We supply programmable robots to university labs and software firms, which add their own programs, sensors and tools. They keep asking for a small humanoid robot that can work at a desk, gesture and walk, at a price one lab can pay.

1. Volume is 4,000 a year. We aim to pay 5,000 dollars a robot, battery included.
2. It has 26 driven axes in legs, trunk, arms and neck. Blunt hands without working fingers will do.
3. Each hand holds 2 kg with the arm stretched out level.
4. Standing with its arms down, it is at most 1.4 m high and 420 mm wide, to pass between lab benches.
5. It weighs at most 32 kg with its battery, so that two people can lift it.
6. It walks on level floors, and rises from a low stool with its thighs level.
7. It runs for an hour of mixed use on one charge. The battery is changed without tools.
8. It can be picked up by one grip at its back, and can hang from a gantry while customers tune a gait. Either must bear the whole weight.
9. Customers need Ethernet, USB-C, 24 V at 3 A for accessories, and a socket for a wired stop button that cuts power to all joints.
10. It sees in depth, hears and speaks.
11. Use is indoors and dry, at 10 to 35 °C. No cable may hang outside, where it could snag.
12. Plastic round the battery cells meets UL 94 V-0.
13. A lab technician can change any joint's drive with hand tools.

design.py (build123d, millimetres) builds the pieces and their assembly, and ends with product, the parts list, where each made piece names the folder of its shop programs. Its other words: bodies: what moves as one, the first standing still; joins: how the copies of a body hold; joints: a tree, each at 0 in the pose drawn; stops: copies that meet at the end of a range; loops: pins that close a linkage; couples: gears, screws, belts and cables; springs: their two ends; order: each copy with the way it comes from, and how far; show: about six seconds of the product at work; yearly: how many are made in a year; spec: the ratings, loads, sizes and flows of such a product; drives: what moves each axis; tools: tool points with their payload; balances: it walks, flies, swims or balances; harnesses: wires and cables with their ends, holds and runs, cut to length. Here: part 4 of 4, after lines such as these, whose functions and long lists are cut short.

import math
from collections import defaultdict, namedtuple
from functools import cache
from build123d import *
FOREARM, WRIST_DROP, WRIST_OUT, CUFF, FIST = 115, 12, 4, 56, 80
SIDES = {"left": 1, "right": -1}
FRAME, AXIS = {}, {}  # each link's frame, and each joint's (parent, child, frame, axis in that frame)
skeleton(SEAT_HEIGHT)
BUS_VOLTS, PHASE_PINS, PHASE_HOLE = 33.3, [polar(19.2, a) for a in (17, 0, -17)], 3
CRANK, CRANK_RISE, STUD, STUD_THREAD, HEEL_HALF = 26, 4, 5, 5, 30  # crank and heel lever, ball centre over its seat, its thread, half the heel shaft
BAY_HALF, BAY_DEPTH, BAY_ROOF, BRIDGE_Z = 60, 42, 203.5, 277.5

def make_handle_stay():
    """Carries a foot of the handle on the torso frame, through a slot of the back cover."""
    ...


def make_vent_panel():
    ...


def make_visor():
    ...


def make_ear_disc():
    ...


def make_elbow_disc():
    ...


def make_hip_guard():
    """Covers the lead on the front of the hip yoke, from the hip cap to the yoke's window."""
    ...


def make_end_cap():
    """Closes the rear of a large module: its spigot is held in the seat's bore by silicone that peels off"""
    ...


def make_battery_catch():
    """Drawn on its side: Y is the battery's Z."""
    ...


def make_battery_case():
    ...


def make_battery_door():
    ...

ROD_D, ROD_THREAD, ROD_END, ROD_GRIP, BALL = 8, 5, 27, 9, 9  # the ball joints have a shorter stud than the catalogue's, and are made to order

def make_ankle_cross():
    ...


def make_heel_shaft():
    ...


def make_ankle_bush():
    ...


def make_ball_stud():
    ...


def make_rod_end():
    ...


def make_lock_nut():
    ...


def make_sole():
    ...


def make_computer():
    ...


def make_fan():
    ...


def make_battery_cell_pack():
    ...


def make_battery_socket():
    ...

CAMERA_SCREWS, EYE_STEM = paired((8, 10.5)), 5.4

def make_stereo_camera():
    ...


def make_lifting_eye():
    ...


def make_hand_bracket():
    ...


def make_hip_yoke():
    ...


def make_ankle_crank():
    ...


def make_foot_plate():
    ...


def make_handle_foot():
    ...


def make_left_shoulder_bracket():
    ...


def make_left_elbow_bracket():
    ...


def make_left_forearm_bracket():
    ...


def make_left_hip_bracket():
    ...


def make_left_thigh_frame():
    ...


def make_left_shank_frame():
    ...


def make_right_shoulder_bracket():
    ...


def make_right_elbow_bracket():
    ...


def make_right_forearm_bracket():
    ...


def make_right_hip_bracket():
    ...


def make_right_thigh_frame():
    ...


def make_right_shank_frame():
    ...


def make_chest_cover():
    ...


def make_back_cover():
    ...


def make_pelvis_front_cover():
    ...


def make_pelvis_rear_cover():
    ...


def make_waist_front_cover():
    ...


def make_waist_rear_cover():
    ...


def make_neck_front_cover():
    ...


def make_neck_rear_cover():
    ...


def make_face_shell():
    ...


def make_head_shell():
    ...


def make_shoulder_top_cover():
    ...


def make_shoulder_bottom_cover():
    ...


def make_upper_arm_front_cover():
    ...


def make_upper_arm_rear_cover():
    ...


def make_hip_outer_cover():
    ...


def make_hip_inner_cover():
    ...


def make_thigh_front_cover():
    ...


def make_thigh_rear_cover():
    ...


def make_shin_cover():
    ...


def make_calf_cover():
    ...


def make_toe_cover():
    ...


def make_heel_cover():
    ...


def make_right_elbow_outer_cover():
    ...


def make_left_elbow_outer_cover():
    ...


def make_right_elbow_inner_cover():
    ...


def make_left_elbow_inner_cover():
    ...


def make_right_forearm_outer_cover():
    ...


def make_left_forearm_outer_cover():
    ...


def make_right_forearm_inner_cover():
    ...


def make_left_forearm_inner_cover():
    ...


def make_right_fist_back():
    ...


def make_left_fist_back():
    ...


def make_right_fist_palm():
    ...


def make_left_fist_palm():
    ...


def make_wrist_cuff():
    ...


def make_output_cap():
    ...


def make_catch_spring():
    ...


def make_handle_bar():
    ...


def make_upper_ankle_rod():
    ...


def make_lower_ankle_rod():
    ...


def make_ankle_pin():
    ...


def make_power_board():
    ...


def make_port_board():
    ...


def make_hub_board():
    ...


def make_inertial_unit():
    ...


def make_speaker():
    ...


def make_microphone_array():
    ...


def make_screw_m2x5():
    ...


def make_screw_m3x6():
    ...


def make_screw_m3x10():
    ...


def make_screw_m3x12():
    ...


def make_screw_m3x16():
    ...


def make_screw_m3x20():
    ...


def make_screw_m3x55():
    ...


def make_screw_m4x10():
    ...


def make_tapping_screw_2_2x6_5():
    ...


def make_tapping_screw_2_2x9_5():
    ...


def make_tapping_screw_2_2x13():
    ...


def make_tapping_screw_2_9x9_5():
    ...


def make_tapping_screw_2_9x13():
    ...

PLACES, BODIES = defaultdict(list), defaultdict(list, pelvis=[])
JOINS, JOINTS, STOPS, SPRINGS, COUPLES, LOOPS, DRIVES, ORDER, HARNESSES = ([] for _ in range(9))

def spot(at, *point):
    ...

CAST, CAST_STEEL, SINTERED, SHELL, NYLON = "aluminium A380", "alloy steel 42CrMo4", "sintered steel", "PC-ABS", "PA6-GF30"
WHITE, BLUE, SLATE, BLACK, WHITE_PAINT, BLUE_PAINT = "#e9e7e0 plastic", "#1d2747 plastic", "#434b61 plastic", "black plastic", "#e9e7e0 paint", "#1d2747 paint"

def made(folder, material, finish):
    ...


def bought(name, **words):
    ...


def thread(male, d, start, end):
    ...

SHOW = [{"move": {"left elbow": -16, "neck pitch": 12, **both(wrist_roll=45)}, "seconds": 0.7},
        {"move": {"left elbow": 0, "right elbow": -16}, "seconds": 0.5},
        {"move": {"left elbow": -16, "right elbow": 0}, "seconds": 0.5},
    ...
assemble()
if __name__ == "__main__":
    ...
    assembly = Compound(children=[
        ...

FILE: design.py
        *[at * make_hand_bracket() for at in PLACES["Hand bracket"]],  # Hand bracket
        *[at * make_hip_yoke() for at in PLACES["Hip yoke"]],  # Hip yoke
        *[at * make_ankle_crank() for at in PLACES["Ankle crank"]],  # Ankle crank
        *[at * make_foot_plate() for at in PLACES["Foot plate"]],  # Foot plate
        *[at * make_handle_foot() for at in PLACES["Handle foot"]],  # Handle foot
        *[at * make_left_shoulder_bracket() for at in PLACES["Left shoulder bracket"]],  # Left shoulder bracket
        *[at * make_left_elbow_bracket() for at in PLACES["Left elbow bracket"]],  # Left elbow bracket
        *[at * make_left_forearm_bracket() for at in PLACES["Left forearm bracket"]],  # Left forearm bracket
        *[at * make_left_hip_bracket() for at in PLACES["Left hip bracket"]],  # Left hip bracket
        *[at * make_left_thigh_frame() for at in PLACES["Left thigh frame"]],  # Left thigh frame
        *[at * make_left_shank_frame() for at in PLACES["Left shank frame"]],  # Left shank frame
        *[at * make_right_shoulder_bracket() for at in PLACES["Right shoulder bracket"]],  # Right shoulder bracket
        *[at * make_right_elbow_bracket() for at in PLACES["Right elbow bracket"]],  # Right elbow bracket
        *[at * make_right_forearm_bracket() for at in PLACES["Right forearm bracket"]],  # Right forearm bracket
        *[at * make_right_hip_bracket() for at in PLACES["Right hip bracket"]],  # Right hip bracket
        *[at * make_right_thigh_frame() for at in PLACES["Right thigh frame"]],  # Right thigh frame
        *[at * make_right_shank_frame() for at in PLACES["Right shank frame"]],  # Right shank frame
        *[at * make_chest_cover() for at in PLACES["Chest cover"]],  # Chest cover
        *[at * make_back_cover() for at in PLACES["Back cover"]],  # Back cover
        *[at * make_vent_panel() for at in PLACES["Vent panel"]],  # Vent panel
        *[at * make_pelvis_front_cover() for at in PLACES["Pelvis front cover"]],  # Pelvis front cover
        *[at * make_pelvis_rear_cover() for at in PLACES["Pelvis rear cover"]],  # Pelvis rear cover
        *[at * make_waist_front_cover() for at in PLACES["Waist front cover"]],  # Waist front cover
        *[at * make_waist_rear_cover() for at in PLACES["Waist rear cover"]],  # Waist rear cover
        *[at * make_neck_front_cover() for at in PLACES["Neck front cover"]],  # Neck front cover
        *[at * make_neck_rear_cover() for at in PLACES["Neck rear cover"]],  # Neck rear cover
        *[at * make_face_shell() for at in PLACES["Face shell"]],  # Face shell
        *[at * make_head_shell() for at in PLACES["Head shell"]],  # Head shell
        *[at * make_shoulder_top_cover() for at in PLACES["Shoulder top cover"]],  # Shoulder top cover
        *[at * make_shoulder_bottom_cover() for at in PLACES["Shoulder bottom cover"]],  # Shoulder bottom cover
        *[at * make_upper_arm_front_cover() for at in PLACES["Upper arm front cover"]],  # Upper arm front cover
        *[at * make_upper_arm_rear_cover() for at in PLACES["Upper arm rear cover"]],  # Upper arm rear cover
        *[at * make_hip_outer_cover() for at in PLACES["Hip outer cover"]],  # Hip outer cover
        *[at * make_hip_inner_cover() for at in PLACES["Hip inner cover"]],  # Hip inner cover
        *[at * make_thigh_front_cover() for at in PLACES["Thigh front cover"]],  # Thigh front cover
        *[at * make_thigh_rear_cover() for at in PLACES["Thigh rear cover"]],  # Thigh rear cover
        *[at * make_shin_cover() for at in PLACES["Shin cover"]],  # Shin cover
        *[at * make_calf_cover() for at in PLACES["Calf cover"]],  # Calf cover
        *[at * make_toe_cover() for at in PLACES["Toe cover"]],  # Toe cover
        *[at * make_heel_cover() for at in PLACES["Heel cover"]],  # Heel cover
        *[at * make_right_elbow_outer_cover() for at in PLACES["Right elbow outer cover"]],  # Right elbow outer cover
        *[at * make_left_elbow_outer_cover() for at in PLACES["Left elbow outer cover"]],  # Left elbow outer cover
        *[at * make_right_elbow_inner_cover() for at in PLACES["Right elbow inner cover"]],  # Right elbow inner cover
        *[at * make_left_elbow_inner_cover() for at in PLACES["Left elbow inner cover"]],  # Left elbow inner cover
        *[at * make_right_forearm_outer_cover() for at in PLACES["Right forearm outer cover"]],  # Right forearm outer cover
        *[at * make_left_forearm_outer_cover() for at in PLACES["Left forearm outer cover"]],  # Left forearm outer cover
        *[at * make_right_forearm_inner_cover() for at in PLACES["Right forearm inner cover"]],  # Right forearm inner cover
        *[at * make_left_forearm_inner_cover() for at in PLACES["Left forearm inner cover"]],  # Left forearm inner cover
        *[at * make_right_fist_back() for at in PLACES["Right fist back"]],  # Right fist back
        *[at * make_left_fist_back() for at in PLACES["Left fist back"]],  # Left fist back
        *[at * make_right_fist_palm() for at in PLACES["Right fist palm"]],  # Right fist palm
        *[at * make_left_fist_palm() for at in PLACES["Left fist palm"]],  # Left fist palm
        *[at * make_visor() for at in PLACES["Visor"]],  # Visor
        *[at * make_ear_disc() for at in PLACES["Ear disc"]],  # Ear disc
        *[at * make_elbow_disc() for at in PLACES["Elbow disc"]],  # Elbow disc
        *[at * make_elbow_disc() for at in PLACES["Knee disc"]],  # Knee disc
        *[at * make_wrist_cuff() for at in PLACES["Wrist cuff"]],  # Wrist cuff
        *[at * make_output_cap() for at in PLACES["Hip cap"]],  # Hip cap
        *[at * make_output_cap() for at in PLACES["Knee cap"]],  # Knee cap
        *[at * make_hip_guard() for at in PLACES["Hip guard"]],  # Hip guard
        *[at * make_end_cap() for at in PLACES["Hip end cap"]],  # Hip end cap
        *[at * make_end_cap() for at in PLACES["Knee end cap"]],  # Knee end cap
        *[at * make_battery_case() for at in PLACES["Battery case"]],  # Battery case
        *[at * make_battery_door() for at in PLACES["Battery door"]],  # Battery door
        *[at * make_battery_catch() for at in PLACES["Battery catch"]],  # Battery catch
        *[at * make_catch_spring() for at in PLACES["Catch spring"]],  # Catch spring
        *[at * make_handle_stay() for at in PLACES["Handle stay"]],  # Handle stay
        *[at * make_handle_bar() for at in PLACES["Handle bar"]],  # Handle bar
        *[at * make_ankle_cross() for at in PLACES["Ankle cross"]],  # Ankle cross
        *[at * make_heel_shaft() for at in PLACES["Heel shaft"]],  # Heel shaft
        *[at * make_sole() for at in PLACES["Sole"]],  # Sole
        *[at * make_upper_ankle_rod() for at in PLACES["Upper ankle rod"]],  # Upper ankle rod
        *[at * make_lower_ankle_rod() for at in PLACES["Lower ankle rod"]],  # Lower ankle rod
        *[at * make_ankle_pin() for at in PLACES["Ankle pin"]],  # Ankle pin
        *[at * make_ankle_bush() for at in PLACES["Ankle bush"]],  # Ankle bush
        *[at * make_rod_end() for at in PLACES["Rod end"]],  # Rod end
        *[at * make_ball_stud() for at in PLACES["Ball stud"]],  # Ball stud
        *[at * make_lock_nut() for at in PLACES["Lock nut"]],  # Lock nut
        *[at * make_power_board() for at in PLACES["Power board"]],  # Power board
        *[at * make_port_board() for at in PLACES["Port board"]],  # Port board
        *[at * make_hub_board() for at in PLACES["Hub board"]],  # Hub board
        *[at * make_computer() for at in PLACES["Computer"]],  # Computer
        *[at * make_fan() for at in PLACES["Fan"]],  # Fan
        *[at * make_inertial_unit() for at in PLACES["Inertial unit"]],  # Inertial unit
        *[at * make_speaker() for at in PLACES["Speaker"]],  # Speaker
        *[at * make_battery_cell_pack() for at in PLACES["Battery cell pack"]],  # Battery cell pack
        *[at * make_battery_socket() for at in PLACES["Battery socket"]],  # Battery socket
        *[at * make_stereo_camera() for at in PLACES["Stereo camera"]],  # Stereo camera
        *[at * make_microphone_array() for at in PLACES["Microphone array"]],  # Microphone array
        *[at * make_lifting_eye() for at in PLACES["Lifting eye"]],  # Lifting eye
        *[at * make_screw_m2x5() for at in PLACES["Screw M2x5, nylon lock patch"]],  # Screw M2x5, nylon lock patch
        *[at * make_screw_m3x6() for at in PLACES["Screw M3x6, nylon lock patch"]],  # Screw M3x6, nylon lock patch
        *[at * make_screw_m3x10() for at in PLACES["Screw M3x10, nylon lock patch"]],  # Screw M3x10, nylon lock patch
        *[at * make_screw_m3x12() for at in PLACES["Screw M3x12, nylon lock patch"]],  # Screw M3x12, nylon lock patch
        *[at * make_screw_m3x16() for at in PLACES["Screw M3x16, nylon lock patch"]],  # Screw M3x16, nylon lock patch
        *[at * make_screw_m3x20() for at in PLACES["Screw M3x20, nylon lock patch"]],  # Screw M3x20, nylon lock patch
        *[at * make_screw_m3x55() for at in PLACES["Screw M3x55, nylon lock patch"]],  # Screw M3x55, nylon lock patch
        *[at * make_screw_m4x10() for at in PLACES["Screw M4x10, nylon lock patch"]],  # Screw M4x10, nylon lock patch
        *[at * make_tapping_screw_2_2x6_5() for at in PLACES["Tapping screw 2.2x6.5"]],  # Tapping screw 2.2x6.5
        *[at * make_tapping_screw_2_2x9_5() for at in PLACES["Tapping screw 2.2x9.5"]],  # Tapping screw 2.2x9.5
        *[at * make_tapping_screw_2_2x13() for at in PLACES["Tapping screw 2.2x13"]],  # Tapping screw 2.2x13
        *[at * make_tapping_screw_2_9x9_5() for at in PLACES["Tapping screw 2.9x9.5"]],  # Tapping screw 2.9x9.5
        *[at * make_tapping_screw_2_9x13() for at in PLACES["Tapping screw 2.9x13"]],  # Tapping screw 2.9x13
    ])

product = {
    "name": "R1 humanoid robot",
    "yearly": 4000,
    "pieces": {
        "Large housing": made("large_housing", CAST, "aluminium"),
        "Large ring gear": made("large_ring_gear", SINTERED, "blackened steel"),
        "Large output gear": made("large_output_gear", SINTERED, "steel"),
        "Large planet": made("large_planet", "case-hardening steel 16MnCr5", "steel"),
        "Large carrier": made("large_carrier", "case-hardening steel 16MnCr5", "steel"),
        "Large carrier plate": made("large_carrier_plate", "structural steel S355", "steel"),
        "Large bearing retainer": made("large_bearing_retainer", SINTERED, "blackened steel"),
        "Large rear cap": made("large_rear_cap", SHELL, BLACK),
        "Large stator": bought("frameless PMSM motor 56 x 20 with two linear Hall sensors, 36 V, 0.42 N m rated, 1.25 N m peak, 12000 rpm", finish="copper", material="steel", grams=145),
        "Large rotor": bought("frameless PMSM motor 56 x 20 with two linear Hall sensors, 36 V, 0.42 N m rated, 1.25 N m peak, 12000 rpm", finish="steel", material="steel", grams=63),
        "Large output bearing inner": bought("sealed crossed roller bearing 45 x 56 x 7", finish="steel", material="steel"),
        "Large output bearing outer": bought("sealed crossed roller bearing 45 x 56 x 7", finish="steel", material="steel"),
        "Large snap ring": bought("snap ring circlip SW 45", finish="blackened steel", material="spring steel", flexible=True),
        "Small housing": made("small_housing", CAST, "aluminium"),
        "Small ring gear": made("small_ring_gear", SINTERED, "blackened steel"),
        "Small output gear": made("small_output_gear", SINTERED, "steel"),
        "Small planet": made("small_planet", "case-hardening steel 16MnCr5", "steel"),
        "Small carrier": made("small_carrier", "case-hardening steel 16MnCr5", "steel"),
        "Small carrier plate": made("small_carrier_plate", "structural steel S355", "steel"),
        "Small bearing retainer": made("small_bearing_retainer", SINTERED, "blackened steel"),
        "Small rear cap": made("small_rear_cap", SHELL, BLACK),
        "Small stator": bought("frameless PMSM motor 44 x 20 with two linear Hall sensors, 36 V, 0.23 N m rated, 0.69 N m peak, 20500 rpm", finish="copper", material="steel", grams=95),
        "Small rotor": bought("frameless PMSM motor 44 x 20 with two linear Hall sensors, 36 V, 0.23 N m rated, 0.69 N m peak, 20500 rpm", finish="steel", material="steel", grams=43),
        "Small output bearing inner": bought("sealed double-row ball bearing 35 x 44 x 7", finish="steel", material="steel"),
        "Small output bearing outer": bought("sealed double-row ball bearing 35 x 44 x 7", finish="steel", material="steel"),
        "Small snap ring": bought("snap ring circlip SW 35", finish="blackened steel", material="spring steel", flexible=True),
        "Rotor shaft": made("rotor_shaft", "case-hardening steel 16MnCr5", "steel"),
        "Small rotor shaft": made("small_rotor_shaft", "case-hardening steel 16MnCr5", "steel"),
        "Cable sleeve": made("cable_sleeve", "stainless steel 304", "stainless steel"),
        "Driver board": made("driver_board", "FR4", "green"),
        "Hip ring": made("hip_ring", CAST, BLUE_PAINT),
        "Rotor bearing inner": bought("sealed ball bearing 6700-2RS 10 x 15 x 4", finish="steel", material="steel"),
        "Rotor bearing outer": bought("sealed ball bearing 6700-2RS 10 x 15 x 4", finish="steel", material="steel"),
        "Planet pin": bought("hardened and ground pin 3 x 17, 100Cr6 at 60 HRC", finish="steel", material="steel"),
        "Small planet pin": bought("hardened and ground pin 2 x 17, 100Cr6 at 60 HRC", finish="steel", material="steel"),
        "Output dowel": bought("slotted spring pin ISO 8752, 3 x 8", finish="blackened steel", material="spring steel"),
        "Gap pad": bought("self-adhesive silicone thermal pad 7.5 x 19 x 3.5, 6 W/mK", finish="#7fa6c9 plastic", material="silicone"),
        "Needle cage": bought("needle roller cage K 3 x 5 x 14", finish="steel", material="steel", grams=1),
        "Small needle cage": bought("needle roller cage K 2 x 4 x 14", finish="steel", material="steel", grams=0.7),
        "Output encoder magnet": bought("diametric encoder ring magnet 6.9 x 11 x 1.5", finish="nickel", grams=0.65),
        "Torso frame": made("torso_frame", CAST, "aluminium"),
        "Shoulder ring": made("shoulder_ring", CAST, "aluminium"),
        "Pelvis frame": made("pelvis_frame", CAST_STEEL, "blackened steel"),
        "Waist bracket": made("waist_bracket", CAST_STEEL, "blackened steel"),
        "Neck bracket": made("neck_bracket", CAST, "aluminium"),
        "Head frame": made("head_frame", CAST, "aluminium"),
        "Upper arm bracket": made("upper_arm_bracket", CAST_STEEL, WHITE_PAINT),
        "Hand bracket": made("hand_bracket", CAST, "aluminium"),
        "Hip yoke": made("hip_yoke", CAST_STEEL, WHITE_PAINT),
        "Ankle crank": made("ankle_crank", CAST_STEEL, "blackened steel"),
        "Foot plate": made("foot_plate", CAST, "aluminium"),
        "Handle foot": made("handle_foot", CAST_STEEL, "black paint"),
        "Left shoulder bracket": made("left_shoulder_bracket", CAST_STEEL, "blackened steel"),
        "Left elbow bracket": made("left_elbow_bracket", CAST_STEEL, "blackened steel"),
        "Left forearm bracket": made("left_forearm_bracket", CAST_STEEL, "blackened steel"),
        "Left hip bracket": made("left_hip_bracket", CAST_STEEL, "blackened steel"),
        "Left thigh frame": made("left_thigh_frame", CAST_STEEL, "blackened steel"),
        "Left shank frame": made("left_shank_frame", CAST_STEEL, "blackened steel"),
        "Right shoulder bracket": made("right_shoulder_bracket", CAST_STEEL, "blackened steel"),
        "Right elbow bracket": made("right_elbow_bracket", CAST_STEEL, "blackened steel"),
        "Right forearm bracket": made("right_forearm_bracket", CAST_STEEL, "blackened steel"),
        "Right hip bracket": made("right_hip_bracket", CAST_STEEL, "blackened steel"),
        "Right thigh frame": made("right_thigh_frame", CAST_STEEL, "blackened steel"),
        "Right shank frame": made("right_shank_frame", CAST_STEEL, "blackened steel"),
        "Chest cover": made("chest_cover", SHELL, WHITE),
        "Back cover": made("back_cover", SHELL, WHITE),
        "Vent panel": made("vent_panel", SHELL, WHITE),
        "Pelvis front cover": made("pelvis_front_cover", SHELL, WHITE),
        "Pelvis rear cover": made("pelvis_rear_cover", SHELL, WHITE),
        "Waist front cover": made("waist_front_cover", SHELL, BLUE),
        "Waist rear cover": made("waist_rear_cover", SHELL, BLUE),
        "Neck front cover": made("neck_front_cover", SHELL, WHITE),
        "Neck rear cover": made("neck_rear_cover", SHELL, WHITE),
        "Face shell": made("face_shell", SHELL, WHITE),
        "Head shell": made("head_shell", SHELL, WHITE),
        "Shoulder top cover": made("shoulder_top_cover", SHELL, BLUE),
        "Shoulder bottom cover": made("shoulder_bottom_cover", SHELL, BLUE),
        "Upper arm front cover": made("upper_arm_front_cover", NYLON, WHITE),
        "Upper arm rear cover": made("upper_arm_rear_cover", NYLON, WHITE),
        "Hip outer cover": made("hip_outer_cover", NYLON, WHITE),
        "Hip inner cover": made("hip_inner_cover", NYLON, WHITE),
        "Thigh front cover": made("thigh_front_cover", NYLON, WHITE),
        "Thigh rear cover": made("thigh_rear_cover", NYLON, WHITE),
        "Shin cover": made("shin_cover", NYLON, WHITE),
        "Calf cover": made("calf_cover", NYLON, WHITE),
        "Toe cover": made("toe_cover", NYLON, WHITE),
        "Heel cover": made("heel_cover", NYLON, WHITE),
        "Right elbow outer cover": made("right_elbow_outer_cover", NYLON, WHITE),
        "Left elbow outer cover": made("left_elbow_outer_cover", NYLON, WHITE),
        "Right elbow inner cover": made("right_elbow_inner_cover", NYLON, WHITE),
        "Left elbow inner cover": made("left_elbow_inner_cover", NYLON, WHITE),
        "Right forearm outer cover": made("right_forearm_outer_cover", NYLON, WHITE),
        "Left forearm outer cover": made("left_forearm_outer_cover", NYLON, WHITE),
        "Right forearm inner cover": made("right_forearm_inner_cover", NYLON, WHITE),
        "Left forearm inner cover": made("left_forearm_inner_cover", NYLON, WHITE),
        "Right fist back": made("right_fist_back", NYLON, BLACK),
        "Left fist back": made("left_fist_back", NYLON, BLACK),
        "Right fist palm": made("right_fist_palm", NYLON, BLACK),
        "Left fist palm": made("left_fist_palm", NYLON, BLACK),
        "Visor": made("visor", "PC", "#0b0e16 plastic"),
        "Ear disc": made("ear_disc", SHELL, BLUE),
        "Elbow disc": made("elbow_disc", SHELL, BLUE),
        "Knee disc": made("elbow_disc", SHELL, SLATE),
        "Wrist cuff": made("wrist_cuff", NYLON, WHITE),
        "Hip cap": made("output_cap", SHELL, WHITE),
        "Knee cap": made("output_cap", SHELL, SLATE),
        "Hip guard": made("hip_guard", NYLON, WHITE),
        "Hip end cap": made("end_cap", SHELL, WHITE),
        "Knee end cap": made("end_cap", SHELL, SLATE),
        "Battery case": made("battery_case", "PC-ABS V0", BLACK),
        "Battery door": made("battery_door", "PC-ABS V0", WHITE),
        "Battery catch": made("battery_catch", "PC-ABS V0", WHITE),
        "Catch spring": made("catch_spring", "spring steel", "steel"),
        "Handle stay": made("handle_stay", "alloy steel 42CrMo4", "blackened steel"),
        "Handle bar": made("handle_bar", "alloy steel 42CrMo4", "blackened steel"),
        "Ankle cross": made("ankle_cross", "steel C45", "blackened steel"),
        "Heel shaft": made("heel_shaft", "alloy steel 42CrMo4", "blackened steel"),
        "Sole": made("sole", "rubber", "black rubber"),
        "Upper ankle rod": made("upper_ankle_rod", "stainless steel 304", "stainless steel"),
        "Lower ankle rod": made("lower_ankle_rod", "stainless steel 304", "stainless steel"),
        "Ankle pin": bought("ISO2338 8x36"),
        "Ankle bush": bought("flanged plain bearing bush 8 x 10 x 5.5, bronze with PTFE", finish="bronze", material="bronze"),
        "Rod end": bought("rod end ball joint with stud M5, locking patch on the stud", finish="zinc steel", material="steel", threads=[thread(False, 5, (ROD_END, 0, 0), (ROD_END - ROD_GRIP - 3, 0, 0))]),
        "Ball stud": bought("rod end ball joint with stud M5, locking patch on the stud", finish="steel", material="steel", threads=[thread(True, 5, (0, 0, -STUD), (0, 0, -STUD - STUD_THREAD))]),
        "Lock nut": bought("ISO4035 M5"),
        "Power board": made("power_board", "FR4", "green"),
        "Port board": made("port_board", "FR4", "black"),
        "Hub board": made("hub_board", "FR4", "green"),
        "Computer": bought("8-core computer module 12 V 15 W with heat sink, Wi-Fi 6, Bluetooth and four RS-485 ports", finish="black anodised", grams=300),
        "Fan": bought("fan 30 x 30 x 7, 12 V 0.8 W", finish=BLACK, grams=7),
        "Inertial unit": bought("6-axis inertial measurement unit 5 V", finish=BLACK, grams=6),
        "Speaker": bought("box speaker 8 ohm 3 W", finish=BLACK, grams=18),
        "Battery cell pack": bought("lithium-ion battery 9S2P 33.3 V 6 Ah 200 Wh with protection board and thermistor", finish="#2a62b8 plastic", grams=1150),
        "Battery socket": bought("blade battery socket 60 V 40 A with leads", finish=BLACK, grams=14, threads=[thread(False, 3, (x, 0, 2 - BAY_HALF), (x, 0, 10 - BAY_HALF)) for x in (14, -14)]),
        "Stereo camera": bought("USB stereo camera 5 V, 146 x 124 degrees", finish=BLACK, grams=45, threads=[thread(False, 3, (*s, 0), (*s, 8)) for s in CAMERA_SCREWS]),
        "Microphone array": bought("four-microphone array 3.3 V, self-adhesive", finish=BLACK, grams=4),
        "Lifting eye": bought("lifting eye bolt M4", finish="stainless steel", material="stainless steel", threads=[thread(True, 4, (0, 0, 0), (0, 0, -EYE_STEM))]),
        "Screw M2x5, nylon lock patch": bought("ISO4762 M2x5"),
        "Screw M3x6, nylon lock patch": bought("ISO4762 M3x6"),
        "Screw M3x10, nylon lock patch": bought("ISO4762 M3x10"),
        "Screw M3x12, nylon lock patch": bought("ISO4762 M3x12"),
        "Screw M3x16, nylon lock patch": bought("ISO4762 M3x16"),
        "Screw M3x20, nylon lock patch": bought("ISO4762 M3x20"),
        "Screw M3x55, nylon lock patch": bought("ISO4762 M3x55"),
        "Screw M4x10, nylon lock patch": bought("ISO4762 M4x10"),
        "Tapping screw 2.2x6.5": bought("TAPPING 2.2x6.5"),
        "Tapping screw 2.2x9.5": bought("TAPPING 2.2x9.5"),
        "Tapping screw 2.2x13": bought("TAPPING 2.2x13"),
        "Tapping screw 2.9x9.5": bought("TAPPING 2.9x9.5"),
        "Tapping screw 2.9x13": bought("TAPPING 2.9x13"),
    },
    # The ranges of the driven joints are held by the controller and the driver boards; they have no stop lugs
    "bodies": BODIES, "joins": JOINS, "joints": JOINTS, "stops": STOPS, "springs": SPRINGS, "couples": COUPLES, "loops": LOOPS, "drives": DRIVES, "order": ORDER, "show": SHOW,
    # Supply: the 9S battery gives 33.3 V (6 A mean) to the power board, behind a 30 A fuse and a switch that a stop button on the port board opens.
    # Rails: VBUS to the chains, the hub and the outlet; 12 V 3 A to computer and fans; 24 V 3 A to the second outlet; 5 V from the computer to the sensors.
    # Chains of VBUS and RS-485, from driver to driver: left arm, right arm, neck, and from the hub board in the pelvis each leg. The legs' data pair runs through both waist drivers.
    # The hub has a supply lead of its own (XT60, AWG14, 20 A slow fuse), and slow fuses of 15 A for each leg (three contacts a pole) and of 10 A for the waist roll.
    # Wires are listed with their mean currents; a large motor at its peak draws about 10 A for a second, which the slow fuses of the chains pass.
    # Each motor is soldered to its own driver, which reads the rotor from the motor's Hall sensors and the output from a ring magnet. There are no brakes; each driver shorts its motor's windings when power fails.
    "harnesses": HARNESSES,
    "tools": [{"on": f"{side.title()} fist back-1", "at": spot(FRAME[f"{side} hand"], CUFF + FIST / 2, 0, 0), "payload_kg": 2} for side in SIDES],
    "balances": True,
    "spec": {"grams": 29000, "volts": BUS_VOLTS, "watts": 190, "run_hours": 1,
             "loads": [{"on": copy, "newtons": newtons, "way": [0, 0, 1]} for copy, newtons in (("Handle bar-1", 290), ("Lifting eye-1", 145), ("Lifting eye-2", 145))]},
}
